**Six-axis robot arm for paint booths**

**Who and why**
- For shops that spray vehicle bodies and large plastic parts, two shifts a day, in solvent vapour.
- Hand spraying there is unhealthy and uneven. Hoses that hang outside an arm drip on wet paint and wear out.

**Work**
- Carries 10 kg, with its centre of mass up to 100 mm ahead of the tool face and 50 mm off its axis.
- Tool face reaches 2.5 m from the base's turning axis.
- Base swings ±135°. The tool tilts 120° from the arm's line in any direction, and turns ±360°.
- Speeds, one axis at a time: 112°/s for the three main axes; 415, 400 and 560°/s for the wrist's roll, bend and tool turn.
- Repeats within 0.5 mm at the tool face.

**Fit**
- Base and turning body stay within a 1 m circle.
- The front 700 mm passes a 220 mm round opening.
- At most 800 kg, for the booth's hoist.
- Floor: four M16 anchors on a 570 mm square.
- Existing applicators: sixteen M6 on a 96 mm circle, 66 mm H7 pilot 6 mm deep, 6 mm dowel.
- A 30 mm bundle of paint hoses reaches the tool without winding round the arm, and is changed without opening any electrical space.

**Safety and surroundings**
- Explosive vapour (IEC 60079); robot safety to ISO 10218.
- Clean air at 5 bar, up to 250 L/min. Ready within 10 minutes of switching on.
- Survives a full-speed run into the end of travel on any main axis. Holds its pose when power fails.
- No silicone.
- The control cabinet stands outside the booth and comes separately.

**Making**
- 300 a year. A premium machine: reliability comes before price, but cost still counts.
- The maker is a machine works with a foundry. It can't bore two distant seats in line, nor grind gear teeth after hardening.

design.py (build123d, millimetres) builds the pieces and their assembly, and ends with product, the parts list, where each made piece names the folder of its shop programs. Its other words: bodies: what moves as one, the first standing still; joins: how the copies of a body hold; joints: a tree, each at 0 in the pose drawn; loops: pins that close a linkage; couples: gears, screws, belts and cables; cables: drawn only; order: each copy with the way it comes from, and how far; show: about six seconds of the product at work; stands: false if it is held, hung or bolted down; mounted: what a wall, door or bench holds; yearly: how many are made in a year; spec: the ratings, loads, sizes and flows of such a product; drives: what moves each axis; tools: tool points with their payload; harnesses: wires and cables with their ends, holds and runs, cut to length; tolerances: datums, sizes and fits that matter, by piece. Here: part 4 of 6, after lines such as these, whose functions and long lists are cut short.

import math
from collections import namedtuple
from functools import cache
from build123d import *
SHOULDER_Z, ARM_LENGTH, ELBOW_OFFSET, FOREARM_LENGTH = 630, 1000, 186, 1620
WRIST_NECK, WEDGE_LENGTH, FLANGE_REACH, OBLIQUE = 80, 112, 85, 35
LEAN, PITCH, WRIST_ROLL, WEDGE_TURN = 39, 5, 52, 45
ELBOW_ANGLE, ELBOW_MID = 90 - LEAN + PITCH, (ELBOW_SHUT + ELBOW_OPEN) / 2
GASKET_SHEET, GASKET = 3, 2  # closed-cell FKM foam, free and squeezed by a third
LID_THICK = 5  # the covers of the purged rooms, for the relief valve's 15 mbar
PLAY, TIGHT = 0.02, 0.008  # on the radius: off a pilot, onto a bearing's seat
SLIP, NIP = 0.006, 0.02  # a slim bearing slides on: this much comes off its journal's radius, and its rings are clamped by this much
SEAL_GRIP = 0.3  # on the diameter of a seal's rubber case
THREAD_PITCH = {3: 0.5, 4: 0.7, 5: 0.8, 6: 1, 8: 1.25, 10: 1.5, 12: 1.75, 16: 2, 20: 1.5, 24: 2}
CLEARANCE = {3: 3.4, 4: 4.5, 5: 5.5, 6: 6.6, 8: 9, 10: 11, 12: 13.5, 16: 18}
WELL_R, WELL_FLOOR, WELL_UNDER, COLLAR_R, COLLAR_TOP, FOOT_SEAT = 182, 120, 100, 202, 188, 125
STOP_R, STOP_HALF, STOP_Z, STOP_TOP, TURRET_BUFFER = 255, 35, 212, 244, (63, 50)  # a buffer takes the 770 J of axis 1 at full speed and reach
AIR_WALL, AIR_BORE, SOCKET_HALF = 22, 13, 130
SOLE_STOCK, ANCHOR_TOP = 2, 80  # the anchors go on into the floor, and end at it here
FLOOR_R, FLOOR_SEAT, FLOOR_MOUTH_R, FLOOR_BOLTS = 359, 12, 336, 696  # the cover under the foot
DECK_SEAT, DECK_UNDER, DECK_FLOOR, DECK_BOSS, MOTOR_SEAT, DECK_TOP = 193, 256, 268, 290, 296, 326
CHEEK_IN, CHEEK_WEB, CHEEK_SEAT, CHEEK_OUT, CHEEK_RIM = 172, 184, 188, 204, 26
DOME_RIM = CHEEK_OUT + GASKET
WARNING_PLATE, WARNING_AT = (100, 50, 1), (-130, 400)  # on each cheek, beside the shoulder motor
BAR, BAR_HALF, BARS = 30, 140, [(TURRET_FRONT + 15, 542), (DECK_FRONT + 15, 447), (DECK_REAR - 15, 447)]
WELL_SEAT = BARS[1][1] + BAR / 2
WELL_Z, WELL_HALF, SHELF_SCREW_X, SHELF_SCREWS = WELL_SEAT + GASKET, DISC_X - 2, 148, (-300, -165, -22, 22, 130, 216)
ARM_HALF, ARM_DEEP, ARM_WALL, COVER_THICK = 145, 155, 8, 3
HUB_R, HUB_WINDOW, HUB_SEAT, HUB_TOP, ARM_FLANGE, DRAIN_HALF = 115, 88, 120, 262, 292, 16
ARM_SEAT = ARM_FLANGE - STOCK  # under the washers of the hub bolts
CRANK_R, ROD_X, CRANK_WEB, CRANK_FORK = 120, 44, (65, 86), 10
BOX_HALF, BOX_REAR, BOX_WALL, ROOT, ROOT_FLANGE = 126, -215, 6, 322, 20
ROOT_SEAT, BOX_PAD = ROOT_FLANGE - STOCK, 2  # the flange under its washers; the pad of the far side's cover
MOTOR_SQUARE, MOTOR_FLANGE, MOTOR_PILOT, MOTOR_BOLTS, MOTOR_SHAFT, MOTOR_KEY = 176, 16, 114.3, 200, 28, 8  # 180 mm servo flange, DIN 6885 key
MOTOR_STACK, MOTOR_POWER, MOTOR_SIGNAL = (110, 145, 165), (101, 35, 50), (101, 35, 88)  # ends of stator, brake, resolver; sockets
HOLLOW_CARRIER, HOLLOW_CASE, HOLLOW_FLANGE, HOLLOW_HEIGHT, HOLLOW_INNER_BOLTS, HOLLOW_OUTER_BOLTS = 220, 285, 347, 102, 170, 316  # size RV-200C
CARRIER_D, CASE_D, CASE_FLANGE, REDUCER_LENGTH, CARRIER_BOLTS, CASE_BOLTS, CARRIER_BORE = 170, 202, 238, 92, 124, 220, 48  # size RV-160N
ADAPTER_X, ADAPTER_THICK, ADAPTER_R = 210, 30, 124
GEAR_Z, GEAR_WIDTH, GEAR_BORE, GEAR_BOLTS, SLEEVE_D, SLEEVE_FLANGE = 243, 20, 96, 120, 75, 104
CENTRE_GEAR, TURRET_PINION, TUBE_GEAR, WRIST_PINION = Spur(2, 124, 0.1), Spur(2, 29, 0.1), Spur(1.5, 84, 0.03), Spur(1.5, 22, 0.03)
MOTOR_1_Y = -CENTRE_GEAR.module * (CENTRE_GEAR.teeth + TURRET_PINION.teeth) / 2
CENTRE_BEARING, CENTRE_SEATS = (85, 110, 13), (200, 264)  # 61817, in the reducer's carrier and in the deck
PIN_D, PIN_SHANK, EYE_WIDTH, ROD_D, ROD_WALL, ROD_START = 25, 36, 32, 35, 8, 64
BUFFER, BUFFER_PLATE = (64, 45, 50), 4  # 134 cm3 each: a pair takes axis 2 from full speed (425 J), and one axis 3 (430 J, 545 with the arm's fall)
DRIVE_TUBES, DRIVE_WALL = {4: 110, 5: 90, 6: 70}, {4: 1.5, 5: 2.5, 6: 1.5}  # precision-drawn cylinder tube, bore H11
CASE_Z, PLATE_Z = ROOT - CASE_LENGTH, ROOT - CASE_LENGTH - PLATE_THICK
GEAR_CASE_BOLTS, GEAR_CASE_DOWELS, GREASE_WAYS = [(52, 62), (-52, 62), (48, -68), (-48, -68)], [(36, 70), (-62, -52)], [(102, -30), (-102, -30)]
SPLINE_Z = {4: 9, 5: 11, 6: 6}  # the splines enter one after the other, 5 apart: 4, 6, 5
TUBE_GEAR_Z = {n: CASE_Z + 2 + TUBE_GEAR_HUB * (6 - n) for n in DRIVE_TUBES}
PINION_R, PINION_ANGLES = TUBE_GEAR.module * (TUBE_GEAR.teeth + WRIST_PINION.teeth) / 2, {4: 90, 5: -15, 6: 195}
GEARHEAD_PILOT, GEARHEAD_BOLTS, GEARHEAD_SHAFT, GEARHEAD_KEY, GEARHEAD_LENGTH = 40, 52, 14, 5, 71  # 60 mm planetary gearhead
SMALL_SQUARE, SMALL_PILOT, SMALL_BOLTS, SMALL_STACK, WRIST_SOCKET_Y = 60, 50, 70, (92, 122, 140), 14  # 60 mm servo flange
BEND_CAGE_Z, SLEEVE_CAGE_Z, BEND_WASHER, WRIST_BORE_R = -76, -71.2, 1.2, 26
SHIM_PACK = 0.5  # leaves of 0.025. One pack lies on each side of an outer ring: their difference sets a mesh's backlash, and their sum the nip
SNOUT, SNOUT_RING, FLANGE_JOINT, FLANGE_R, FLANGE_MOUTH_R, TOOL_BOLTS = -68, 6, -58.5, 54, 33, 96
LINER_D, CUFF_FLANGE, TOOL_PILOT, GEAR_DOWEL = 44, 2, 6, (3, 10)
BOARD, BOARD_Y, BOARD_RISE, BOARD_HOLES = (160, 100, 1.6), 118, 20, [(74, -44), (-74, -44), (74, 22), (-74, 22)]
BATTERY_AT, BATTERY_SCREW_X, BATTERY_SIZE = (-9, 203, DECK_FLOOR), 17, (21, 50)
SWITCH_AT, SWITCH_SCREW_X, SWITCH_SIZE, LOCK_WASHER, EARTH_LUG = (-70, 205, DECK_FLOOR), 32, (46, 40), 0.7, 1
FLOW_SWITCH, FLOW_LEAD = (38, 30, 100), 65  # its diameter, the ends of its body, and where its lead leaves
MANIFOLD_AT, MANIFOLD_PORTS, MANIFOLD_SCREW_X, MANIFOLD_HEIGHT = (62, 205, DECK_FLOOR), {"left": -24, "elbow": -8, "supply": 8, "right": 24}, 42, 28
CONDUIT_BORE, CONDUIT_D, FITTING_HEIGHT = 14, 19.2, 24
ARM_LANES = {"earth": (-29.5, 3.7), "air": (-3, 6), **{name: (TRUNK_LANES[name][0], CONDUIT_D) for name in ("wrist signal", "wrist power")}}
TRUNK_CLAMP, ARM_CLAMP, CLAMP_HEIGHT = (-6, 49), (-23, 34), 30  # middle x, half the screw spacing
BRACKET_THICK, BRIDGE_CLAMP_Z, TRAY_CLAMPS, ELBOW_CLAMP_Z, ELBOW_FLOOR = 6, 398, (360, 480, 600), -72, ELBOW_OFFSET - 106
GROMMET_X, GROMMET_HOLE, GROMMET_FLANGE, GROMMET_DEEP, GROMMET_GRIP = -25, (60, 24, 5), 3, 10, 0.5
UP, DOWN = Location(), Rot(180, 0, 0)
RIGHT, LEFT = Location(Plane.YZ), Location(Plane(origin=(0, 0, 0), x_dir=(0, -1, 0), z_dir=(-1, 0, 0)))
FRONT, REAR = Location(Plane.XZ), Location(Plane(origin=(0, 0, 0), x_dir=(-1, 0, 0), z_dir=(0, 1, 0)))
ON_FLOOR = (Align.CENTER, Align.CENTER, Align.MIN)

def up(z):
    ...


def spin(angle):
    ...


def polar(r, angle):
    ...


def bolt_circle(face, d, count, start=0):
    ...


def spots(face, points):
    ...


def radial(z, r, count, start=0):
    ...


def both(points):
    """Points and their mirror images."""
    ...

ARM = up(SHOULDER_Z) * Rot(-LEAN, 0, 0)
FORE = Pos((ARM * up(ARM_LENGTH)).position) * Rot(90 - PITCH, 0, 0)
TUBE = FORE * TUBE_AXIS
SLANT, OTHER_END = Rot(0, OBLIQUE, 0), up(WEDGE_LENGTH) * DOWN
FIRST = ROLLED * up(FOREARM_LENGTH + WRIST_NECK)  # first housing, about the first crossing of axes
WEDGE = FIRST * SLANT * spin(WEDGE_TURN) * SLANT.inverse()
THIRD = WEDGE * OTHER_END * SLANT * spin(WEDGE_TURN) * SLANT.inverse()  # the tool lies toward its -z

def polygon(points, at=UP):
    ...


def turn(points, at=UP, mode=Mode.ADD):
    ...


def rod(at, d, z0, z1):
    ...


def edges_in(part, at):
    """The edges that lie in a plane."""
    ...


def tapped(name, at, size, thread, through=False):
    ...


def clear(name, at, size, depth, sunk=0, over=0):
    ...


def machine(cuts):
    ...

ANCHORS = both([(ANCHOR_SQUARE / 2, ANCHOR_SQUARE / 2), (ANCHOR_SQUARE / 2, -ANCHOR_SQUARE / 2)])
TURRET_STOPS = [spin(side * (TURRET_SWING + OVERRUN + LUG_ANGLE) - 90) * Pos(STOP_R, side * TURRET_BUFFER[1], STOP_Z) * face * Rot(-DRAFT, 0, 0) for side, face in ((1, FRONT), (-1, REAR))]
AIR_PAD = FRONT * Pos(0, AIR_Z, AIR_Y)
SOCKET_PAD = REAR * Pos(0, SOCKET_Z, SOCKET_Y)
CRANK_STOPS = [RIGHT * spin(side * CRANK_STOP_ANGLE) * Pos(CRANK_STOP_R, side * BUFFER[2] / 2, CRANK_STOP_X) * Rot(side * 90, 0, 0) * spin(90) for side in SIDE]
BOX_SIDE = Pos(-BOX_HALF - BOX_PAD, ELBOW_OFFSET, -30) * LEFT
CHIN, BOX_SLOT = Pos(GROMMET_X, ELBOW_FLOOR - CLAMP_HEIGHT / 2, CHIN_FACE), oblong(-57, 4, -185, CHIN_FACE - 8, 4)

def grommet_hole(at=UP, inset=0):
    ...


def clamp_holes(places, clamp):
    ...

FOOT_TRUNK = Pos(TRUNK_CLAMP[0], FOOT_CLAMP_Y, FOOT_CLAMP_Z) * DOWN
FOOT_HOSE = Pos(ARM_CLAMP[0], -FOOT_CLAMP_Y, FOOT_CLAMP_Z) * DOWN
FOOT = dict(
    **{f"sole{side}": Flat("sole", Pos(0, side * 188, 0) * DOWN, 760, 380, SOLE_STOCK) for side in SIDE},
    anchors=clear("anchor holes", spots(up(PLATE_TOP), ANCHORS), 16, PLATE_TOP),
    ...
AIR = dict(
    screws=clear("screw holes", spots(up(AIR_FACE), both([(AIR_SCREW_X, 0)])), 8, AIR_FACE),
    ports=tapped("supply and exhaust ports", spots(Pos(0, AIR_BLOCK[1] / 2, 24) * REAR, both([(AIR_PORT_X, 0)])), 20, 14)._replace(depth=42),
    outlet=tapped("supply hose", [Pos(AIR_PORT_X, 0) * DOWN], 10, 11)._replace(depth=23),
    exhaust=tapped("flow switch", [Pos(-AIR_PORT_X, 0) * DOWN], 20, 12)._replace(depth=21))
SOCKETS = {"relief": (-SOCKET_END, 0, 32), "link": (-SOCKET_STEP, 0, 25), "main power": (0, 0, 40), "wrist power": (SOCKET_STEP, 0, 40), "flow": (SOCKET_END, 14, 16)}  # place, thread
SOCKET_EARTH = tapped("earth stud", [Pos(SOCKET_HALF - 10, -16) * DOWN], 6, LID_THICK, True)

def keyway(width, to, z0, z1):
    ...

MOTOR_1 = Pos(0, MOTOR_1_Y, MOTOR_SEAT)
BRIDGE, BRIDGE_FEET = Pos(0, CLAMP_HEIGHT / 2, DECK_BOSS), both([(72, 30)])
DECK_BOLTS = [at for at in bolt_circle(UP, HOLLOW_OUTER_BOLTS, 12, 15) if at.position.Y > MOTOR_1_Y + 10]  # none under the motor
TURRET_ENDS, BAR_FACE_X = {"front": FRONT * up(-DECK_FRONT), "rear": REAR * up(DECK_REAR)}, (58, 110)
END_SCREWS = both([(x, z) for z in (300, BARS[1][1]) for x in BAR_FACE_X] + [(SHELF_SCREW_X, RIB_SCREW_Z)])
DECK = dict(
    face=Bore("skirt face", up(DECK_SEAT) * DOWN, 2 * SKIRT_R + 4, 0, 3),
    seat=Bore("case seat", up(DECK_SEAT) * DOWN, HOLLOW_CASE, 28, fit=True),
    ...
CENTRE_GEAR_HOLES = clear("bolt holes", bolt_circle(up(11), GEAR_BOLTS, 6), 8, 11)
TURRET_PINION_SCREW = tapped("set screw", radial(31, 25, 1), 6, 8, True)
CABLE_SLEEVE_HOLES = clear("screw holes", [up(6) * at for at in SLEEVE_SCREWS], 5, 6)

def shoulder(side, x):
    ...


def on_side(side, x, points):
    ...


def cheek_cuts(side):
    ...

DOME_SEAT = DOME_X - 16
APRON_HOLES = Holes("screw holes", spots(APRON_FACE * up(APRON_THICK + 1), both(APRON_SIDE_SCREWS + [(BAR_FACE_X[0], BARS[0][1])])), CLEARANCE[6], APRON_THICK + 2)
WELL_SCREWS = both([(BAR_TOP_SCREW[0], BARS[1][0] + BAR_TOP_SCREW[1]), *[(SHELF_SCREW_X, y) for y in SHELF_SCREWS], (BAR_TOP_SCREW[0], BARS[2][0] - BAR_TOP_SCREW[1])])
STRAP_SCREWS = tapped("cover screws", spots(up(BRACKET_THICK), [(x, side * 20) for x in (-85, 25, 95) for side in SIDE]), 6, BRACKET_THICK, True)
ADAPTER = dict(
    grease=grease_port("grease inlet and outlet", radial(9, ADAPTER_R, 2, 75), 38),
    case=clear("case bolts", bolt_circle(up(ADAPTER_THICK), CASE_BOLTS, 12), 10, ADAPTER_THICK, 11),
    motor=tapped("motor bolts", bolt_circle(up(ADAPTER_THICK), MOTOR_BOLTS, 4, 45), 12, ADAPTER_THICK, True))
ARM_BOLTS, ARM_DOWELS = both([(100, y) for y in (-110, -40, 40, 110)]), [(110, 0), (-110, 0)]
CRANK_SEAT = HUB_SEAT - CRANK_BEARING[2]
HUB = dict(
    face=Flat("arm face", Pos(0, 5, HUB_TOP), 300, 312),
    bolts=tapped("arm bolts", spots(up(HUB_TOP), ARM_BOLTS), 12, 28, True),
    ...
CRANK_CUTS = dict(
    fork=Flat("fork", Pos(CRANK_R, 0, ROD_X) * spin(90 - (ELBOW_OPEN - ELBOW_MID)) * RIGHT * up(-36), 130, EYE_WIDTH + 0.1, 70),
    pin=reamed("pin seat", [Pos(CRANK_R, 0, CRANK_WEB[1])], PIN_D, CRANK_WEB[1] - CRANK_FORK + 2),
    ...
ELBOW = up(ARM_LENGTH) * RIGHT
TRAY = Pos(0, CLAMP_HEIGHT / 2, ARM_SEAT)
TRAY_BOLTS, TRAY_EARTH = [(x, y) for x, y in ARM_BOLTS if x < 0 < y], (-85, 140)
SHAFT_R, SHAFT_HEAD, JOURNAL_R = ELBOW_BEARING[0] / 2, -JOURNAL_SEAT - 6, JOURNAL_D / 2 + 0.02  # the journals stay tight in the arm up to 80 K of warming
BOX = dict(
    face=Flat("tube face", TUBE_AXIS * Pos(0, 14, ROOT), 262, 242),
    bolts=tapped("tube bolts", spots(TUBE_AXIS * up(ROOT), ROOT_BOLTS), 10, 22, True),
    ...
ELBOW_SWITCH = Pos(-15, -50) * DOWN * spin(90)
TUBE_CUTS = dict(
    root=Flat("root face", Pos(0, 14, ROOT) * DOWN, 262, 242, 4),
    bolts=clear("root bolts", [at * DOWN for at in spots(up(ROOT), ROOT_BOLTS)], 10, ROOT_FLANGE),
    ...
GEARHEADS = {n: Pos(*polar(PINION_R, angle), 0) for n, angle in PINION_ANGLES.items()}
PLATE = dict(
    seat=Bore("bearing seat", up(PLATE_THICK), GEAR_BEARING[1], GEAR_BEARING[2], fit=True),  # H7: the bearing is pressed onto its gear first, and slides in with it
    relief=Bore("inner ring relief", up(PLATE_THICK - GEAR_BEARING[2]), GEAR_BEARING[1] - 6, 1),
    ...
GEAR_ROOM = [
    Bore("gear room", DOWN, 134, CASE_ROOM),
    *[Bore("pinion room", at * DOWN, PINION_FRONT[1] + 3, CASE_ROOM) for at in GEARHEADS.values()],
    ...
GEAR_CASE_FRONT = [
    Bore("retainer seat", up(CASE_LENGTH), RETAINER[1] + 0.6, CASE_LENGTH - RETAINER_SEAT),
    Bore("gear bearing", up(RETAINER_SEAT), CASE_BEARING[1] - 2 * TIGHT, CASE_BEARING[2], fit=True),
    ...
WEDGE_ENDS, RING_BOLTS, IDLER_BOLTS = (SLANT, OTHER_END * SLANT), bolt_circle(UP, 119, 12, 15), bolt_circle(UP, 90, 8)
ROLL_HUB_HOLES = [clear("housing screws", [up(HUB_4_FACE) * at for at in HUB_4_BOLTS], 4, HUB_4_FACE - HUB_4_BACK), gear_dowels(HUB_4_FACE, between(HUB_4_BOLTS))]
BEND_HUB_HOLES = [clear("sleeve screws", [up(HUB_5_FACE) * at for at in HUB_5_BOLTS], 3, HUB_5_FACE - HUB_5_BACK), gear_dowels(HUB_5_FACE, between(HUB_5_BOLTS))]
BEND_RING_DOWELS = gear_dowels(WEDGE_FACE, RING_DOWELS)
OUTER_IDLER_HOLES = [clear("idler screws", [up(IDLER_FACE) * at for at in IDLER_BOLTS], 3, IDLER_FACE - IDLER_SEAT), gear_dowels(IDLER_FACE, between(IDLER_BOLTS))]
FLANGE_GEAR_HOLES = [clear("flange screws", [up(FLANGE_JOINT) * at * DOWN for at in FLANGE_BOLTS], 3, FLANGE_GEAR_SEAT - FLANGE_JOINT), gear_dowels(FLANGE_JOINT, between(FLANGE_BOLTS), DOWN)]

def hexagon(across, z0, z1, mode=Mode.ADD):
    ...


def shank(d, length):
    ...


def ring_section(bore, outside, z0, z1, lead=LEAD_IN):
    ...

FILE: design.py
def make_diamond_pin(d, length):  # the second pin of a joint: its shank, n6, is pressed in; its free end, g6, bears only on two lands, across the line to the round dowel
    shank = length / 2 - 1
    with BuildPart() as pin:
        turn([(0, 0), (d / 2 + TIGHT, 0, d / 10), (d / 2 + TIGHT, shank), (d / 2 - SLIP, shank), (d / 2 - SLIP, length, d / 10), (0, length)])
        with BuildSketch(Plane.XY.offset(shank)):
            Circle(d)
            Polygon((0.39 * d, 0), (0, 0.68 * d), (-0.39 * d, 0), (0, -0.68 * d), mode=Mode.SUBTRACT)
        extrude(amount=length, mode=Mode.SUBTRACT)
    return pin.part

def make_nut(d, across, height):
    with BuildPart() as nut:
        hexagon(across, 0, height)
        turn([(d / 2, 0, 0), (across / 2, 0), (across, height / 2), (across / 2, height), (d / 2, height, 0)], mode=Mode.INTERSECT)
    return nut.part


def make_ring(bore, outside, width, lead=0):
    """A washer or a seal."""
    with BuildPart() as ring:
        turn(ring_section(bore, outside, 0, width, lead))
    return ring.part


def make_race(bearing, outer):
    bore, outside, width = bearing
    r, ridge = (bore + outside) / 4 - 0.4 + 0.04 * outer, min(outside - bore, 2 * width) / 10
    track = [(r, 0, 0), (r, width / 2 - ridge), (r + ridge, width / 2, 0), (r, width / 2 + ridge), (r, width, 0)]
    with BuildPart() as race:
        turn([(outside / 2, 0, 0.4), (outside / 2, width, 0.4), *track[::-1]] if outer else [(bore / 2, width, 0.4), (bore / 2, 0, 0.4), *track])
    return race.part


def make_cage(cage):
    return make_ring(*cage, 0.4)


def make_shims(bearing, width):
    """A pack for a bearing's outer ring."""
    return make_ring(bearing[1] - 2 * width, bearing[1] - 0.2, SHIM_PACK)


def make_locknut():  # KM8
    with BuildPart() as nut:
        turn([(SHAFT_R, 0, 0), (29, 0, 2), (29, 9), (SHAFT_R, 9, 0)])
        with PolarLocations(29, 4):
            Box(5, 6, 20, mode=Mode.SUBTRACT)
    return nut.part


def make_lifting_eye():  # DIN 580 M16, 700 kg each
    with BuildPart() as eye:
        turn([*shank(16, 27), (8, 0), (17.5, 0), (17.5, 6), (11, 12), (0, 12)])
        with Locations(up(31.8) * FRONT):
            Torus(24.5, 7)
    return eye.part


def make_wrist_plug():
    with BuildPart() as plug:
        turn([*shank(16, 12), (8, 0), (11, 0, 0), (11, 3), (0, 3)])
        hexagon(8, -4, 3, Mode.SUBTRACT)
    return plug.part


def make_turret_buffer():
    d, height = TURRET_BUFFER
    with BuildPart() as buffer:
        turn([*shank(12, 20), (6, 0), (d / 2, 0), (d / 2, height, 4), (0, height)])
    return buffer.part


def make_buffer():
    """A block on a bonded steel plate, with a well for its screw."""
    with BuildPart() as buffer:
        with BuildSketch():
            RectangleRounded(*BUFFER[:2], 4)
        extrude(amount=BUFFER[2])
        fillet(edges_in(buffer, up(BUFFER[2])), 3)
        machine([clear("screw", [up(BUFFER[2])], 8, BUFFER[2], BUFFER[2] - BUFFER_PLATE)])
    return buffer.part


def make_liner_cuff():
    with BuildPart() as cuff:
        turn([(LINER_D / 2, -14), (WRIST_BORE_R + SEAL_GRIP / 2, -14, 1), (WRIST_BORE_R + SEAL_GRIP / 2, 0), (FLANGE_MOUTH_R - 0.5, 0), (FLANGE_MOUTH_R - 0.5, CUFF_FLANGE + SEAL_GRIP), (LINER_D / 2, CUFF_FLANGE + SEAL_GRIP)])
    return cuff.part


def make_hollow_carrier():
    r, seat = CENTRE_BEARING[1] / 2, CENTRE_SEATS[0] - FOOT_SEAT
    with BuildPart() as carrier:
        turn([*ring_section(95.1, HOLLOW_CARRIER - 2 * PLAY, 0, HOLLOW_HEIGHT, 1)[:3], (r, HOLLOW_HEIGHT), (r, seat), (r - 3, seat), (r - 3, seat - 2), (47.55, seat - 2)])
        machine([clear("bolts", bolt_circle(up(HOLLOW_HEIGHT), HOLLOW_INNER_BOLTS, 12, 15), 12, HOLLOW_HEIGHT, 13)])
    return carrier.part


HOLLOW_CASE_TAPS = tapped("deck bolts", [up(DECK_SEAT - FOOT_SEAT) * at for at in DECK_BOLTS], 12, 20)
HOLLOW_INPUT_TAPS = tapped("gear screws", bolt_circle(up(GEAR_Z - FOOT_SEAT), GEAR_BOLTS, 6), 8, 12)


def make_hollow_case():
    r, seat = HOLLOW_CASE / 2 - PLAY, DECK_SEAT - FOOT_SEAT
    with BuildPart() as case:
        turn([(HOLLOW_CARRIER / 2 + 0.05, 8), (r, 8), (r, seat - 28), (HOLLOW_FLANGE / 2, seat - 28, 2), (HOLLOW_FLANGE / 2, seat), (r, seat), (r, 94, 1), (HOLLOW_CARRIER / 2 + 0.05, 94)])
        machine([HOLLOW_CASE_TAPS])
    return case.part


def make_hollow_input():
    """The centre gear shaft that is sold with the reducer: a journal at each end, the small toothing that drives the planets (drawn plain), and a flange for the large gear."""
    top, r, (low, high) = GEAR_Z - FOOT_SEAT, CENTRE_BEARING[0] / 2 + TIGHT, (z - FOOT_SEAT for z in CENTRE_SEATS)
    teeth, width, pilot = CENTRE_BEARING[1] / 2 - 1, CENTRE_BEARING[2], GEAR_BORE / 2 - PLAY
    with BuildPart() as hub:
        turn([(39, low), (r, low), (r, low + width), (47, low + width), (47, low + width + 2), (teeth, low + width + 2), (teeth, top - 14), (70, top - 14), (70, top), (pilot, top),
              (pilot, high), (r, high), (r, high + width), (39, high + width)])
        machine([HOLLOW_INPUT_TAPS])
    return hub.part


def make_carrier():
    with BuildPart() as carrier:
        turn(ring_section(CARRIER_BORE, CARRIER_D - 2 * PLAY, 0, REDUCER_LENGTH))
        machine([clear("bolts", bolt_circle(up(REDUCER_LENGTH), CARRIER_BOLTS, 9), 12, REDUCER_LENGTH)])
    return carrier.part


def make_case():
    seat, back = CHEEK_SEAT - HUB_SEAT, ADAPTER_X - HUB_SEAT
    with BuildPart() as case:
        turn([(CARRIER_D / 2 + 0.05, 28), (CASE_D / 2 - PLAY, 28, 1), (CASE_D / 2 - PLAY, seat), (CASE_FLANGE / 2 - PLAY, seat), (CASE_FLANGE / 2 - PLAY, back), (CARRIER_D / 2 + 0.05, back)])
        machine([clear("bolts", bolt_circle(up(back), CASE_BOLTS, 12), 10, back - seat)])
    return case.part


def make_input_gear():
    with BuildPart() as gear:
        turn([(4.5, 40), (CARRIER_BORE / 2 - 0.05, 40), (CARRIER_BORE / 2 - 0.05, 112), (MOTOR_SHAFT / 2, 112), (MOTOR_SHAFT / 2, 65), (4.5, 65)])
        keyway(MOTOR_KEY, MOTOR_SHAFT / 2 + 3.3, 66, 113)
    return gear.part


def octagon(across, z0, z1):
    extrude(polygon([polar(across / 2 / math.cos(math.pi / 8), 22.5 + 45 * k) for k in range(8)], up(z0)), z1 - z0, dir=(0, 0, 1))


def make_main_stator():
    with BuildPart() as stator:
        with BuildSketch():
            RectangleRounded(MOTOR_SQUARE, MOTOR_SQUARE, 24)
            with PolarLocations(MOTOR_BOLTS / 2, 4, 45):
                Circle(CLEARANCE[12] / 2, mode=Mode.SUBTRACT)
        extrude(amount=MOTOR_FLANGE)
        octagon(MOTOR_SQUARE - 4, MOTOR_FLANGE, MOTOR_STACK[0])
        turn([(0, -4), (MOTOR_PILOT / 2 - PLAY, -4), (MOTOR_PILOT / 2 - PLAY, 0, 0), (0, 0)])
        with Locations((100, 0, 30)):  # terminal box with its two sockets
            Box(32, 2 * MOTOR_POWER[1], 76, align=ON_FLOOR)
        with Locations(MOTOR_POWER, MOTOR_SIGNAL):
            Box(14, 5, 20, mode=Mode.SUBTRACT)
        add([rod(UP, 35.1, -5, 20), rod(UP, 98, 20, MOTOR_STACK[0])], mode=Mode.SUBTRACT)
    return stator.part


def make_main_rotor():
    with BuildPart() as rotor:
        turn([(0, -35), (4, -35), (4, -55), (MOTOR_SHAFT / 2, -55, 1), (MOTOR_SHAFT / 2, -6), (17.5, -6), (17.5, 20.2), (48, 20.2), (48, MOTOR_STACK[0] - 0.2), (12, MOTOR_STACK[0] - 0.2), (12, MOTOR_STACK[2] - 6), (0, MOTOR_STACK[2] - 6)])
        with Locations((MOTOR_SHAFT / 2, 0, -50)):
            Box(6, MOTOR_KEY - 0.04, 38, align=ON_FLOOR)
    return rotor.part


def make_motor_can(d, z0, z1, bore, closed, sockets=0):
    """A brake, or the resolver in its end cap."""
    with BuildPart() as can:
        turn([(bore / 2, z0, 0), (d / 2, z0, 0), (d / 2, z1, 2), *([(0, z1), (0, z1 - 4), (bore / 2, z1 - 4)] if closed else [(bore / 2, z1, 0)])])
        if sockets:
            with Locations((0, sockets, z1), (0, -sockets, z1)):
                Box(16.5, 10, 20, mode=Mode.SUBTRACT)
    return can.part


GEARHEAD_FRONT_TAPS = tapped("plate screws", bolt_circle(UP, GEARHEAD_BOLTS, 4, 45), 5, 9)
GEARHEAD_REAR_TAPS = tapped("motor screws", bolt_circle(up(-GEARHEAD_LENGTH) * DOWN, SMALL_BOLTS, 4, 45), 4, 10)


def make_gearhead_case():
    with BuildPart() as case:
        turn([(0, -GEARHEAD_LENGTH), (29.5, -GEARHEAD_LENGTH), (29.5, 0), (GEARHEAD_PILOT / 2 - PLAY, 0), (GEARHEAD_PILOT / 2 - PLAY, 3), (0, 3)])
        with BuildSketch(Plane.XY.offset(-GEARHEAD_LENGTH)):
            RectangleRounded(SMALL_SQUARE, SMALL_SQUARE, 5)
        extrude(amount=20)
        add([rod(UP, 17.1, -16, 4), rod(UP, 40.1, -GEARHEAD_LENGTH, -16), rod(UP, SMALL_PILOT, -GEARHEAD_LENGTH, 4 - GEARHEAD_LENGTH)], mode=Mode.SUBTRACT)
        machine([GEARHEAD_FRONT_TAPS, GEARHEAD_REAR_TAPS])
    return case.part


def make_gearhead_output():
    with BuildPart() as shaft:
        turn([(0, -38), (20, -38), (20, -16.2), (8.5, -16.2), (8.5, 6, 0.3), (GEARHEAD_SHAFT / 2, 6), (GEARHEAD_SHAFT / 2, 30), (0, 30)])
        with Locations((GEARHEAD_SHAFT / 2, 0, 7.5)):
            Box(4, GEARHEAD_KEY - 0.04, 20, align=ON_FLOOR)
    return shaft.part


def make_gearhead_sun():
    with BuildPart() as sun:
        turn([(7, 6 - GEARHEAD_LENGTH), (20, 6 - GEARHEAD_LENGTH), (20, -38.2), (0, -38.2), (0, 30 - GEARHEAD_LENGTH), (7, 30 - GEARHEAD_LENGTH)])
        keyway(GEARHEAD_KEY, 9.3, -GEARHEAD_LENGTH, 29 - GEARHEAD_LENGTH)
    return sun.part


def make_wrist_stator():
    with BuildPart() as stator:
        with BuildSketch():
            RectangleRounded(SMALL_SQUARE, SMALL_SQUARE, 5)
            with PolarLocations(SMALL_BOLTS / 2, 4, 45):
                Circle(CLEARANCE[4] / 2, mode=Mode.SUBTRACT)
        extrude(amount=8)
        octagon(SMALL_SQUARE - 1, 8, SMALL_STACK[0])
        turn([(0, -3), (SMALL_PILOT / 2 - PLAY, -3), (SMALL_PILOT / 2 - PLAY, 0, 0), (0, 0)])
        add([rod(UP, 14.1, -4, 12), rod(UP, 34, 12, SMALL_STACK[0])], mode=Mode.SUBTRACT)
    return stator.part


def make_wrist_rotor():
    with BuildPart() as rotor:
        turn([(0, -30), (7, -30), (7, 12.2), (16.5, 12.2), (16.5, SMALL_STACK[0] - 0.2), (4, SMALL_STACK[0] - 0.2), (4, SMALL_STACK[2] - 6), (0, SMALL_STACK[2] - 6)])
        with Locations((7, 0, -27)):
            Box(4, GEARHEAD_KEY - 0.04, 18, align=ON_FLOOR)
    return rotor.part


def make_rod_end():
    with BuildPart() as end:
        turn([(0, -11), (32, -11, 2), (32, 11, 2), (0, 11)])
        turn([(0, 24), (9, 24), (12, 38), (12, ROD_START + 30, 1), (0, ROD_START + 30)], RIGHT)
        Sphere(23.04, mode=Mode.SUBTRACT)
    return end.part


def make_rod_end_ring():
    rim, half = math.sqrt(23 ** 2 - EYE_WIDTH ** 2 / 4), EYE_WIDTH / 2
    with BuildPart() as ring:
        turn([(PIN_D / 2, -half, 1), (rim, -half, -23), (rim, half, 0), (PIN_D / 2, half, 1)])
    return ring.part


def make_clamp(clamp, lanes):
    """A split cable clamp, shut."""
    middle, half = clamp
    with BuildPart() as block:
        with BuildSketch():
            RectangleRounded(2 * half + 12, 18, 3)
            with Locations((half, 0), (-half, 0)):
                Circle(CLEARANCE[6] / 2, mode=Mode.SUBTRACT)
        extrude(amount=CLAMP_HEIGHT)
        chamfer(block.faces().sort_by(Axis.Z)[0].outer_wire().edges(), 1.5)
        add([rod(Pos(x - middle, 0, CLAMP_HEIGHT / 2) * FRONT, d, -10, 10) for x, d in lanes.values()], mode=Mode.SUBTRACT)
    return block.part


def make_grommet():
    """A split rubber plug with a flange, drawn free; each hole seals on one round conduit, hose or wire."""
    with BuildPart() as grommet:
        extrude(grommet_hole(inset=-3), GROMMET_FLANGE)
        extrude(grommet_hole(inset=-GROMMET_GRIP), -GROMMET_DEEP)
        add([rod(Pos(x - GROMMET_X, 0), d, -GROMMET_DEEP, GROMMET_FLANGE) for x, d in ARM_LANES.values()], mode=Mode.SUBTRACT)
    return grommet.part


def make_socket(thread, coding=0):
    """A key in the mouth, at the angle of its coding, lets only its own plug in."""
    with BuildPart() as socket:
        turn([(0, -22), (thread / 2, -22), (thread / 2, 0), (thread / 2 + 5, 0), (thread / 2 + 5, 4), (thread / 2, 4), (thread / 2, 24), (thread / 2 - 2, 24), (thread / 2 - 2, 10), (0, 10)])
        with Locations(spin(90 + coding) * Pos(thread / 2 - 2.5, 0, 10)):
            Box(3, 2.5, 12, align=ON_FLOOR)
    return socket.part


def make_fitting(nozzle=False):
    """A push-in fitting; a nozzle has a solid stud, and blows out sideways."""
    with BuildPart() as fitting:
        turn([*shank(10, 8), (5, 0), (6.5, 0, 0), (6.5, FITTING_HEIGHT - 8), (4.5, FITTING_HEIGHT), (0, FITTING_HEIGHT)])
        hexagon(14, 0, 7)
        add([rod(UP, 5, 8, FITTING_HEIGHT), rod(up(11) * RIGHT, 1.2, 0, 7)] if nozzle else rod(UP, 5, -8, FITTING_HEIGHT), mode=Mode.SUBTRACT)
    return fitting.part


def make_air_coupling():  # a swivel elbow: its hose leaves level, 30 under the domes as they pass
    with BuildPart() as elbow:
        turn([*shank(20, 10), (10, 0), (12, 0, 0), (12, 40, 4), (0, 40)])
        hexagon(25, 0, 8)
        turn([(0, 0), (10.5, 0, 0), (10.5, 24, 1), (0, 24)], up(26) * REAR)
        add([rod(UP, AIR_BORE + 1, -10, 34), rod(up(26) * REAR, AIR_BORE, 0, 12), rod(up(26) * REAR, 16, 12, 24)], mode=Mode.SUBTRACT)
    return elbow.part


def make_flow_switch():
    d, start, end = FLOW_SWITCH
    with BuildPart() as switch:
        turn([(AIR_BORE / 2 + 1, -10), (10, -10), (10, 0), (11.5, 0, 0), (11.5, start), (d / 2, start, 2), (d / 2, end - 12, 2), (AIR_BORE / 2 + 1, end - 12, 0)])
        hexagon(27, end - 12, end)
        add(rod(UP, AIR_BORE + 2, 0, end), mode=Mode.SUBTRACT)
    return switch.part


def make_relief_valve():  # drawn shut; it blows off through the ports round its cap
    with BuildPart() as valve:
        turn([(12.5, -14), (16, -14), (16, 0), (21, 0), (21, 26, 3), (0, 26), (0, 6), (12.5, 6)])
        add([rod(at, 10, -8, 1) for at in radial(14, 21, 6)], mode=Mode.SUBTRACT)
    return valve.part


def make_air_manifold():
    with BuildPart() as manifold:
        with BuildSketch():
            SlotOverall(2 * MANIFOLD_SCREW_X + 16, 16)
            with Locations(both([(MANIFOLD_SCREW_X, 0)])):
                Circle(CLEARANCE[6] / 2, mode=Mode.SUBTRACT)
        extrude(amount=4)
        Box(66, 16, MANIFOLD_HEIGHT - 6, align=ON_FLOOR)
        add([rod(Pos(x, 0), 12, 4, MANIFOLD_HEIGHT) for x in MANIFOLD_PORTS.values()])
        add([rod(up(10) * RIGHT, 7, -29, 29), *[rod(Pos(x, 0), 5, 10, MANIFOLD_HEIGHT) for x in MANIFOLD_PORTS.values()]], mode=Mode.SUBTRACT)
    return manifold.part


def make_warning_plate():
    with BuildPart() as plate:
        with BuildSketch():
            RectangleRounded(*WARNING_PLATE[:2], 4)
        extrude(amount=WARNING_PLATE[2])
    return plate.part


def make_board_spacer():
    with BuildPart() as spacer:
        hexagon(5.5, 0, BOARD_RISE)
        add(rod(UP, 3, -6, 0))
        add(rod(UP, 3, BOARD_RISE - 8, BOARD_RISE), mode=Mode.SUBTRACT)
    return spacer.part


def make_footed_can(size, screw_x):
    """A pressure switch or the battery pack."""
    d, height = size
    with BuildPart() as can:
        with BuildSketch():
            SlotOverall(2 * screw_x + 14, 20)
            with Locations(both([(screw_x, 0)])):
                Circle(CLEARANCE[6] / 2, mode=Mode.SUBTRACT)
        extrude(amount=4)
        turn([(0, 0), (d / 2, 0, 0), (d / 2, height, 3), (0, height)])
    return can.part


# ================================================================ parts list: each kind with its link, what it is, and its places
Item = namedtuple("Item", "link what places")
ORANGE, BLACK, GREY, DARK_STEEL = "#f85a14 paint", "#202226 paint", "#3a3d42 paint", "blackened steel"
IRON, CAST_ALLOY, BAR_ALLOY, SHEET_ALLOY, GEAR_STEEL, MILD_STEEL = "ductile iron", "aluminium A356", "aluminium 6061-T6", "aluminium 5052-H32", "alloy steel 42CrMo4", "mild steel S235"
HARD_STEEL, TRACK_STEEL, RACE_STEEL = "wear steel 450 HB", "stainless steel 420", "bearing steel 100Cr6"


def made(folder, material, finish, **more):
    return {"folder": folder, "material": material, "finish": finish, **more}


def standard(name, finish="zinc steel"):
    return {"bought": name, "finish": finish}


def bought(name, grams, material="steel", finish="steel", **more):
    return {"bought": name, "grams": grams, "material": material, "finish": finish, **more}


def point(at, *offset):
    return [round(v, 3) for v in (at * Pos(*offset) if offset else at).position]


def way(at):
    return [round(v, 6) for v in at.z_axis.direction]


def thread(d, z0, z1, at=UP, male=True, pitch=0):
    return {"male": male, "d": d, "pitch": pitch or THREAD_PITCH[d], "from": point(at * up(z0)), "to": point(at * up(z1))}


def taps(*holes):
    return [thread(hole.tap, 0, -hole.thread, at, False) for hole in holes for at in hole.at]


def each(frames, places=(UP,), rise=0):
    return [frame * at * up(rise) for frame in frames for at in places]


def diamond_places(pins):
    """Of pins that stand in pairs, the second of each, with its x toward the first. It is pressed on to the floor of its hole, and ends 0.5 short of the other's."""
    return [Location(Plane(b.position, a.position - b.position, b.z_axis.direction)) * up(-0.5) for a, b in zip(pins[::2], pins[1::2])]


def heads(frames, holes):
    """Where the heads of screws bear in clearance holes."""
    return each(frames, holes.at, -holes.sunk)


def bearing(name, catalogue, grams, inner, outer, places):
    return {f"{name} {ring} ring": Item(link, bought(catalogue, grams / 2), places) for ring, link in (("inner", inner), ("outer", outer))}


def either_side(frames, z, bearing):
    """The places of the shim packs round a ring that stands on z."""
    return each(frames, [up(z - SHIM_PACK), up(z + bearing[2])])


def pinion_turn(axis):
    """Brings a wrist pinion into mesh with its tube gear."""
    return spin(PINION_ANGLES[axis] + 180 + (180 - (WRIST_ROLL - PINION_ANGLES[axis]) * TUBE_GEAR.teeth) / WRIST_PINION.teeth)


CRANK = ARM * RIGHT * spin(ELBOW_MID - ELBOW_ANGLE)
CRANK_PIN, ROD = CRANK * Pos(CRANK_R, 0, 0), ARM * Pos(ROD_X, *polar(CRANK_R, ELBOW_MID - ELBOW_ANGLE))
ROD_ENDS = [ROD * RIGHT * spin(90), ROD * ELBOW * spin(-90)]
CARRIERS, ADAPTERS = [ARM * LEFT * up(HUB_SEAT), CRANK * up(HUB_SEAT)], [shoulder(-1, ADAPTER_X), shoulder(1, ADAPTER_X)]
MAIN_MOTORS = [MOTOR_1, *each(ADAPTERS, [spin(180)], ADAPTER_THICK)]
TURRET_PINION_AT = Pos(0, MOTOR_1_Y, GEAR_Z) * spin(-90)
SOCKET_AT = {name: SOCKET_PAD * Pos(x, y, GASKET + LID_THICK) for name, (x, y, _) in SOCKETS.items()}
SQUEEZED, FLOOR, AIR_AT = up((GASKET - GASKET_SHEET) / 2), up(FLOOR_SEAT) * DOWN, AIR_PAD * up(GASKET)
POWER_SOCKETS, BOARD_AT = [SOCKET_AT["main power"], SOCKET_AT["wrist power"]], Pos(0, BOARD_Y, DECK_BOSS + BOARD_RISE)
CHEEKS = {name: [at for side in (-1, 1) for at in cheek_cuts(side)[name].at] for name in ("heads", "bar_heads", "dome", "rim_screws", "nozzle", "eye", "buffers")}
BUFFERS, ELBOW_COVER = CHEEKS["buffers"] + each([ARM], CRANK_STOPS), FORE * BOX_SIDE * up(GASKET)
SWITCHES = [Pos(SWITCH_AT), ELBOW_COVER * ELBOW_SWITCH]
ARM_WASHERS, TUBE_WASHERS = [ARM * Pos(*at, ARM_SEAT + BRACKET_THICK * (at in TRAY_BOLTS)) for at in ARM_BOLTS], each([FORE], BOX["bolts"].at, ROOT_SEAT)  # 300 HV; under them the castings bear 130 MPa
GASKET_SCREWS = {"Floor gasket-1": ("foot", FOOT["floor"].at), "Socket gasket-1": ("foot", FOOT["plate"].at), "Well gasket-1": ("turret", spots(up(WELL_SEAT), WELL_SCREWS)),
                 **{f"End gasket-{k}": ("turret", spots(at, END_SCREWS)) for k, at in enumerate(TURRET_ENDS.values(), 1)}, "Elbow gasket-1": ("forearm", each([FORE], BOX["cover"].at))}
SPACERS = [(gasket, link, at) for gasket, (link, places) in GASKET_SCREWS.items() for at in places]
TRUNK_CLAMPS = [FOOT_TRUNK, Pos(TRUNK_CLAMP[0], CLAMP_HEIGHT / 2, BRIDGE_CLAMP_Z) * FRONT]
ARM_CLAMPS = [FOOT_HOSE, *[ARM * Pos(ARM_CLAMP[0], CLAMP_HEIGHT / 2, z) * FRONT for z in TRAY_CLAMPS], FORE * Pos(ARM_CLAMP[0], ELBOW_FLOOR, ELBOW_CLAMP_Z) * FRONT]
GROMMET_AT = [Pos(GROMMET_X, 0, WELL_Z + COVER_THICK), FORE * CHIN]
EARTH_STUDS = FOOT["earth"].at + DECK["earth"].at + spots(ARM * TRAY * FRONT, [TRAY_EARTH]) + each([SOCKET_PAD * up(GASKET)], SOCKET_EARTH.at)
MOTOR_PLATE, WRIST = TUBE * up(PLATE_Z), TUBE * up(FOREARM_LENGTH + WRIST_NECK)
GEARHEAD_AT = each([MOTOR_PLATE], GEARHEADS.values())
WRIST_MOTORS = each(GEARHEAD_AT, [DOWN], GEARHEAD_LENGTH)
PINIONS = {n: MOTOR_PLATE * GEARHEADS[n] * pinion_turn(n) for n in DRIVE_TUBES}
TUBES = {4: FIRST, 5: FIRST, 6: FIRST * spin(180)}
TUBE_GEARS = {n: TUBES[n] * up(TUBE_GEAR_Z[n] - FOREARM_LENGTH - WRIST_NECK) for n in DRIVE_TUBES}
OBLIQUES, WEDGE_HALVES, WEDGE_FACES = [FIRST * SLANT, THIRD * SLANT], [WEDGE, WEDGE * OTHER_END], each([WEDGE], WEDGE_ENDS)
TOOL = THIRD * spin(180)
SPLINE_ENDS = {n: at * up(SPLINE_Z[n]) for n, at in TUBE_GEARS.items()}
GREASE_PLUGS = [("foot", FOOT["grease"].at), ("turret", DECK["grease"].at + each(ADAPTERS, ADAPTER["grease"].at)), ("crank", each([CRANK], CRANK_CUTS["grease"].at)),
                ("forearm", spots(TUBE * up(ROOT + ROOT_SEAT), GREASE_WAYS))]
CHEEK_PINS, ARM_PINS, TUBE_PINS = each(DECK["dowels"].at, rise=-14.5), each([ARM], HUB["dowels"].at, -14.5), each([FORE], BOX["dowels"].at, -17)
CASE_PINS, WRIST_PINS = each([TUBE * up(CASE_Z)], GEAR_ROOM[-1].at + GEAR_CASE_FRONT[-1].at, -7.5), each([TUBE], [at * DOWN for at in TUBE_CUTS["wrist_dowels"].at], -7.5)
GEAR_DOWELS = {"roll": each([FIRST], ROLL_HUB_HOLES[1].at), "tube 5": each([TUBES[5]], BEND_HUB_HOLES[1].at), "wedge": each(WEDGE_FACES[:1], BEND_RING_DOWELS.at),
               "idler 1": each(OBLIQUES[:1], OUTER_IDLER_HOLES[1].at), "idler 2": each(OBLIQUES[1:], OUTER_IDLER_HOLES[1].at), "flange": each([TOOL], FLANGE_GEAR_HOLES[1].at)}

HOLLOW_REDUCER, REDUCER = "hollow cycloidal reducer RV-200C, ratio 34.86", "cycloidal reducer RV-160N, ratio 156"
MAIN_MOTOR, WRIST_MOTOR = (f"AC servo motor 400 V {size} with 24 V spring brake and resolver" for size in ("2.5 kW, 12 N m", "0.6 kW, 1.9 N m"))
GEARHEAD, ROD_END = "planetary gearbox 60 mm, ratio 7, 26 N m (47 at peak)", "roller-bearing rod end 25 mm, M24 x 2"
MAIN_ROTORS, WRIST_ROTORS, PINION_LINKS = ["rotor 1", "rotor 2", "rotor 3"], ["rotor 4", "rotor 5", "rotor 6"], ["pinion 4", "pinion 5", "pinion 6"]
TUBE_LINKS, GEAR_LINKS, END_HOUSINGS, IDLERS = ["roll", "tube 5", "tube 6"], ["roll", "gear 5", "gear 6"], ["roll", "nose"], ["idler 1", "idler 2"]
CLAMP_LINKS, EARTH_LINKS, STOP_LINKS = ["foot", "arm", "arm", "arm", "forearm"], ["foot", "foot", "turret", "turret", "arm", "foot"], ["turret", "turret", "arm"]
PARTS = {
    "Foot": Item("foot", made("foot", IRON, BLACK), [UP]),
    "Anchor stud": Item("foot", standard("ROD M16x80"), spots(up(ANCHOR_TOP), ANCHORS)),
    "Anchor washer": Item("foot", standard("ISO7089 M16"), FOOT["anchors"].at),
    "Anchor nut": Item("foot", standard("ISO4032 M16"), each(FOOT["anchors"].at, rise=3)),
    "Floor gasket": Item("foot", made("floor_gasket", "foam", "black rubber"), [FLOOR * SQUEEZED]),
    "Gasket spacer": Item([link for _, link, _ in SPACERS], bought("steel spacer ring 6.4 x 10 x 2", 0.7, finish="zinc steel"), [at for *_, at in SPACERS]),
    "Floor cover": Item("foot", made("floor_cover", SHEET_ALLOY, BLACK), [FLOOR * up(GASKET)]),
    "Floor cover screw": Item("foot", standard("ISO7380 M6x20"), each(FOOT["floor"].at, rise=GASKET + LID_THICK)),
    "Air gasket": Item("foot", made("air_gasket", "foam", "black rubber"), [AIR_PAD * SQUEEZED]),
    "Air gasket spacer": Item("foot", bought("steel spacer ring 8.4 x 13 x 2", 1.2, finish="zinc steel"), FOOT["block"].at),
    "Air block": Item("foot", made("air_block", BAR_ALLOY, BLACK), [AIR_AT]),
    "Air block screw": Item("foot", standard("ISO4762 M8x50"), heads([AIR_AT], AIR["screws"])),
    "Air coupling": Item("foot", bought("swivel push-in elbow M20 x 1.5 for 16 mm hose", 60, "PA6", "black plastic", threads=[thread(20, 0, -10)]), each([AIR_AT], AIR["ports"].at)),
    "Hose fitting": Item("foot", bought("push-in fitting M10 for 6 mm hose", 14, "brass", "chrome", threads=[thread(10, 0, -8)]), each([AIR_AT], AIR["outlet"].at)),
    "Flow switch": Item("foot", bought("air flow switch 170 L/min with 2 mbar check valve, Ex ia, 24 V 0.1 A", 210, "aluminium", "aluminium", threads=[thread(20, 0, -10)]), each([AIR_AT], AIR["exhaust"].at)),
    "Socket gasket": Item("foot", made("socket_gasket", "foam", "black rubber"), [SOCKET_PAD * SQUEEZED]),
    "Socket plate": Item("foot", made("socket_plate", SHEET_ALLOY, BLACK), [SOCKET_PAD * up(GASKET)]),
    "Socket plate screw": Item("foot", standard("ISO7380 M6x20"), each(FOOT["plate"].at, rise=GASKET + LID_THICK)),
    "Power socket": Item("foot", bought("sealed feed-through socket M40, 20 poles, 500 V 13 A, coding 1", 210, "brass", "chrome", threads=[thread(40, 0, -22, pitch=1.5)]), POWER_SOCKETS[:1]),

    "Wrist power socket": Item("foot", bought("sealed feed-through socket M40, 20 poles, 500 V 13 A, coding 2", 210, "brass", "chrome", threads=[thread(40, 0, -22, pitch=1.5)]), POWER_SOCKETS[1:]),
    "Power socket nut": Item("foot", bought("locknut M40 x 1.5", 18, "brass", "chrome", threads=[thread(40, 0, 5, male=False, pitch=1.5)]), each(POWER_SOCKETS, [DOWN], LID_THICK)),
    "Link socket": Item("foot", bought("sealed feed-through socket M23, 12 poles, 125 V 7 A", 85, "brass", "chrome", threads=[thread(25, 0, -22, pitch=1.5)]), [SOCKET_AT["link"]]),
    "Link socket nut": Item("foot", bought("locknut M25 x 1.5", 9, "brass", "chrome", threads=[thread(25, 0, 5, male=False, pitch=1.5)]), [SOCKET_AT["link"] * DOWN * up(LID_THICK)]),
    "Flow socket": Item("foot", bought("sealed feed-through socket M12, 4 poles, 60 V 4 A", 35, "brass", "chrome", threads=[thread(16, 0, -22, pitch=1.5)]), [SOCKET_AT["flow"]]),
    "Flow socket nut": Item("foot", bought("locknut M16 x 1.5", 4, "brass", "chrome", threads=[thread(16, 0, 4, male=False, pitch=1.5)]), [SOCKET_AT["flow"] * DOWN * up(LID_THICK)]),
    "Relief valve": Item("foot", bought("relief valve 15 mbar, 400 L/min, with spark arrester, M32 x 1.5", 95, "aluminium", "aluminium", threads=[thread(32, 0, -14, pitch=1.5)]), [SOCKET_AT["relief"]]),
    "Relief valve nut": Item("foot", bought("locknut M32 x 1.5", 13, "brass", "chrome", threads=[thread(32, 0, 5, male=False, pitch=1.5)]), [SOCKET_AT["relief"] * DOWN * up(LID_THICK)]),
    "Trunk clamp": Item(["foot", "turret"], bought("split cable clamp, five ways", 42, "PA6", "black plastic"), TRUNK_CLAMPS),
    "Cable clamp": Item(CLAMP_LINKS, bought("split cable clamp, four ways", 30, "PA6", "black plastic"), ARM_CLAMPS),
    "Trunk clamp screw": Item(["foot", "turret"], standard("ISO4762 M6x40"), each(clamp_holes(TRUNK_CLAMPS, TRUNK_CLAMP), rise=CLAMP_HEIGHT)),
    "Cable clamp screw": Item(CLAMP_LINKS, standard("ISO4762 M6x40"), each(clamp_holes(ARM_CLAMPS, ARM_CLAMP), rise=CLAMP_HEIGHT)),
    "Cable grommet": Item(["turret", "forearm"], bought("split rubber cable grommet, four ways", 20, "rubber FKM", "black rubber"), GROMMET_AT),
    "Earth lock washer": Item(EARTH_LINKS, bought("DIN 6798 A serrated lock washer M6", 0.4, finish="zinc steel"), EARTH_STUDS),
    "Earth screw": Item(EARTH_LINKS, standard("ISO4762 M6x8"), each(EARTH_STUDS, rise=LOCK_WASHER + EARTH_LUG)),
    "Buffer": Item(STOP_LINKS, bought("polyurethane block buffer 64 x 45 x 50 on a steel plate", 230, "polyurethane rubber", "black rubber"), BUFFERS),
    "Buffer screw": Item(STOP_LINKS, standard("ISO4762 M8x20", DARK_STEEL), each(BUFFERS, rise=BUFFER_PLATE)),
    "Turret buffer": Item("foot", bought("polyurethane buffer 63 x 50 with M12 stud", 220, "polyurethane rubber", "black rubber", threads=[thread(12, 0, -20)]), TURRET_STOPS),
    "Grease plug": Item([link for link, places in GREASE_PLUGS for _ in places], bought("socket screw plug M10, with sealant", 4, finish="zinc steel", threads=[thread(10, 0, -10)]), [at for _, places in GREASE_PLUGS for at in places]),
    "Turret seal": Item("foot", bought("lip seal 347 x 372 x 12", 260, "rubber FKM", "black rubber"), [up(COLLAR_TOP - 12)]),
    "Sleeve seal": Item("foot", bought("lip seal 75 x 95 x 10", 45, "rubber FKM", "black rubber"), [up(FOOT_SEAT + 2)]),
    "Turret reducer carrier": Item("foot", bought(HOLLOW_REDUCER, 24000), [up(FOOT_SEAT)]),
    "Turret reducer case": Item("turret", bought(HOLLOW_REDUCER, 29600, finish=DARK_STEEL, threads=taps(HOLLOW_CASE_TAPS)), [up(FOOT_SEAT)]),
    "Turret reducer input": Item("centre gear", bought(HOLLOW_REDUCER, 2000, threads=taps(HOLLOW_INPUT_TAPS)), [up(FOOT_SEAT)]),
    "Foot bolt": Item("foot", standard("ISO4762 M12x110", DARK_STEEL), each(FOOT["carrier"].at, rise=HOLLOW_HEIGHT - 13)),
    "Centre gear": Item("centre gear", made("centre_gear", GEAR_STEEL, "steel"), [up(GEAR_Z)]),
    "Centre gear screw": Item("centre gear", standard("ISO4762 M8x20", DARK_STEEL), heads([up(GEAR_Z)], CENTRE_GEAR_HOLES)),
    **bearing("Centre bearing", "ball bearing 61817", 270, "centre gear", ["foot", "turret"], [up(z) for z in CENTRE_SEATS]),
    "Deck": Item("turret", made("deck", IRON, BLACK), [UP]),
    "Deck bolt": Item("turret", standard("ISO4762 M12x110", DARK_STEEL), DECK["bolts"].at),
    "Cable sleeve": Item("turret", made("cable_sleeve", GEAR_STEEL, "steel"), [DECK["sleeve"].at]),
    "Cable sleeve screw": Item("turret", standard("ISO4762 M5x16"), heads([DECK["sleeve"].at], CABLE_SLEEVE_HOLES)),
    "Main stator": Item("turret", bought(MAIN_MOTOR, 10500, finish=BLACK), MAIN_MOTORS),
    "Main rotor": Item(MAIN_ROTORS, bought(MAIN_MOTOR, 4800, threads=[thread(8, -55, -35, male=False)]), [MOTOR_1 * spin(-90), *MAIN_MOTORS[1:]]),
    "Main brake": Item("turret", bought(MAIN_MOTOR, 3000, finish=BLACK), MAIN_MOTORS),
    "Main resolver": Item("turret", bought(MAIN_MOTOR, 450, "aluminium", BLACK), MAIN_MOTORS),
    "Main motor bolt": Item("turret", standard("ISO4762 M12x35", DARK_STEEL), each(MAIN_MOTORS, bolt_circle(UP, MOTOR_BOLTS, 4, 45), MOTOR_FLANGE)),
    "Turret pinion": Item("rotor 1", made("turret_pinion", GEAR_STEEL, "steel"), [TURRET_PINION_AT]),
    "Turret pinion screw": Item("rotor 1", standard("ISO4026 M6x8", DARK_STEEL), each([TURRET_PINION_AT], TURRET_PINION_SCREW.at)),
    "Cable bridge": Item("turret", made("cable_bridge", MILD_STEEL, "zinc steel"), [BRIDGE]),
    "Cable bridge screw": Item("turret", standard("ISO4762 M6x16"), each(DECK["bridge"].at, rise=BRACKET_THICK)),
    "Board spacer": Item("turret", bought("hexagon spacer M3 x 20", 4, "brass", "brass", threads=[thread(3, 0, -6), thread(3, BOARD_RISE, BOARD_RISE - 8, male=False)]), DECK["board"].at),
    "Measuring board": Item("turret", made("measuring_board", "FR4", "green"), [BOARD_AT]),
    "Board screw": Item("turret", standard("ISO4762 M3x6"), spots(BOARD_AT * up(BOARD[2]), BOARD_HOLES)),
    "Backup battery": Item("turret", bought("potted lithium battery pack 3 V 1.5 Ah, Ex ia, protected by a 100 ohm resistor and a 63 mA fuse", 32, "PA6", "black plastic"), [Pos(BATTERY_AT) * spin(90)]),
    "Battery screw": Item("turret", standard("ISO4762 M6x12"), each(DECK["battery"].at, rise=4)),
    "Pressure switch": Item(["turret", "forearm"], bought("differential pressure switch 0.5 mbar, Ex ia, 24 V 0.1 A", 90, "PA6", "grey plastic"), SWITCHES),
    "Pressure switch screw": Item(["turret", "forearm"], standard("ISO4762 M6x10"), each(SWITCHES, spots(UP, both([(SWITCH_SCREW_X, 0)])), 4)),
    "Air manifold": Item("turret", bought("push-in manifold, four ways for 6 mm hose", 40, "PA6", "black plastic"), [Pos(MANIFOLD_AT)]),
    "Manifold screw": Item("turret", standard("ISO4762 M6x12"), each(DECK["manifold"].at, rise=4)),
    "Purge nozzle": Item(["turret", "turret", "forearm"], bought("push-in nozzle 1.2 mm for 6 mm hose, on an M10 stud", 16, "brass", "chrome", threads=[thread(10, 0, -8)]), CHEEKS["nozzle"] + each([MOTOR_PLATE], PLATE["purge"].at)),
    "Cheek dowel": Item("turret", standard("ISO2338 10x30", "steel"), CHEEK_PINS[::2]),
    "Large diamond pin": Item(["turret", "turret", "arm", "forearm"], bought("diamond locating pin 10 x 30.5", 16), diamond_places(CHEEK_PINS + ARM_PINS + TUBE_PINS)),
    "Left cheek": Item("turret", made("left_cheek", IRON, BLACK), [UP]),
    "Right cheek": Item("turret", made("right_cheek", IRON, BLACK), [UP]),
    "Warning plate": Item("turret", bought("engraved plate 100 x 50 x 1: arm falls, hang the horizontal arm from the hoist before removing this motor", 13, "aluminium", "aluminium"),
                          [at for side in (-1, 1) for at in on_side(side, CHEEK_WEB, [WARNING_AT])]),
    "Cheek bolt": Item("turret", standard("ISO4762 M12x45", DARK_STEEL), each(CHEEKS["heads"], rise=-13)),
    "Cross bar": Item("turret", made("cross_bar", BAR_ALLOY, BLACK), [Pos(0, y, z) * spin(180 * (y > 0)) for y, z in BARS]),
    "Cross bar screw": Item("turret", standard("ISO4762 M8x70", DARK_STEEL), each(CHEEKS["bar_heads"], rise=-9)),
    "Well gasket": Item("turret", made("well_gasket", "foam", "black rubber"), [up(WELL_SEAT) * SQUEEZED]),
    "Front well cover": Item("turret", made("front_well_cover", SHEET_ALLOY, BLACK), [up(WELL_Z)]),
    "Rear well cover": Item("turret", made("rear_well_cover", SHEET_ALLOY, BLACK), [up(WELL_Z)]),
    "Well cover screw": Item("turret", standard("ISO7380 M6x20"), spots(up(WELL_Z + LID_THICK), WELL_SCREWS)),
    "Seam strap": Item("turret", made("seam_strap", MILD_STEEL, "zinc steel"), [up(WELL_Z - BRACKET_THICK)]),
    "Seam strap screw": Item("turret", standard("ISO7380 M6x12"), each([up(WELL_Z - BRACKET_THICK)], STRAP_SCREWS.at, LID_THICK)),
    "End gasket": Item("turret", made("end_gasket", "foam", "black rubber"), each(TURRET_ENDS.values(), [SQUEEZED])),
    "End cover": Item("turret", made("end_cover", SHEET_ALLOY, ORANGE), each(TURRET_ENDS.values(), rise=GASKET)),
    "End cover screw": Item("turret", standard("ISO7380 M6x20"), each(TURRET_ENDS.values(), spots(UP, END_SCREWS), GASKET + LID_THICK)),
    "Apron": Item("turret", made("apron", CAST_ALLOY, ORANGE), [UP]),
    "Apron screw": Item("turret", standard("ISO7380 M6x20"), APRON_HOLES.at),
    "Dome gasket": Item("turret", made("dome_gasket", "foam", "black rubber"), each([RIGHT * up(-DOME_RIM), RIGHT * up(CHEEK_OUT)], [SQUEEZED])),
    "Left dome": Item("turret", made("left_dome", CAST_ALLOY, ORANGE), [UP]),
    "Right dome": Item("turret", made("right_dome", CAST_ALLOY, ORANGE), [UP]),
    "Dome screw": Item("turret", standard("ISO4762 M8x110"), each(CHEEKS["dome"], rise=DOME_SEAT - CHEEK_OUT)),
    "Rim screw": Item("turret", standard("ISO4762 M8x40", DARK_STEEL), each(CHEEKS["rim_screws"], rise=-8)),
    "Lifting eye": Item("turret", bought("DIN 580 eye bolt M16", 280, finish="zinc steel", threads=[thread(16, 0, -27)]), CHEEKS["eye"]),
    "Shoulder reducer carrier": Item(["arm", "crank"], bought(REDUCER, 13000, finish=DARK_STEEL), CARRIERS),
    "Shoulder reducer case": Item("turret", bought(REDUCER, 8300), [shoulder(-1, HUB_SEAT), shoulder(1, HUB_SEAT)]),
    "Shoulder reducer input": Item(MAIN_ROTORS[1:], bought(REDUCER, 800), each(ADAPTERS, [spin(180)], HUB_SEAT - ADAPTER_X)),
    "Input gear screw": Item(MAIN_ROTORS[1:], standard("ISO4762 M8x40", DARK_STEEL), each(CARRIERS, [up(40) * DOWN])),
    "Carrier bolt": Item(["arm", "crank"], standard("ISO4762 M12x110", DARK_STEEL), each(CARRIERS, bolt_circle(UP, CARRIER_BOLTS, 9), REDUCER_LENGTH)),
    "Motor adapter": Item("turret", made("motor_adapter", BAR_ALLOY, "aluminium"), ADAPTERS),
    "Case bolt": Item("turret", standard("ISO4762 M10x60", DARK_STEEL), heads(ADAPTERS, ADAPTER["case"])),
    "Shoulder hub": Item("arm", made("shoulder_hub", IRON, BLACK), [ARM]),
    "Hub cap": Item("arm", bought("sealing cap 62 x 8", 30, "rubber NBR", "black rubber"), [ARM * LEFT * up(HUB_SEAT - 9)]),
    **bearing("Crank bearing", "ball bearing 61830-2RS C3", 1400, "crank", "arm", [ARM * RIGHT * up(CRANK_SEAT)]),
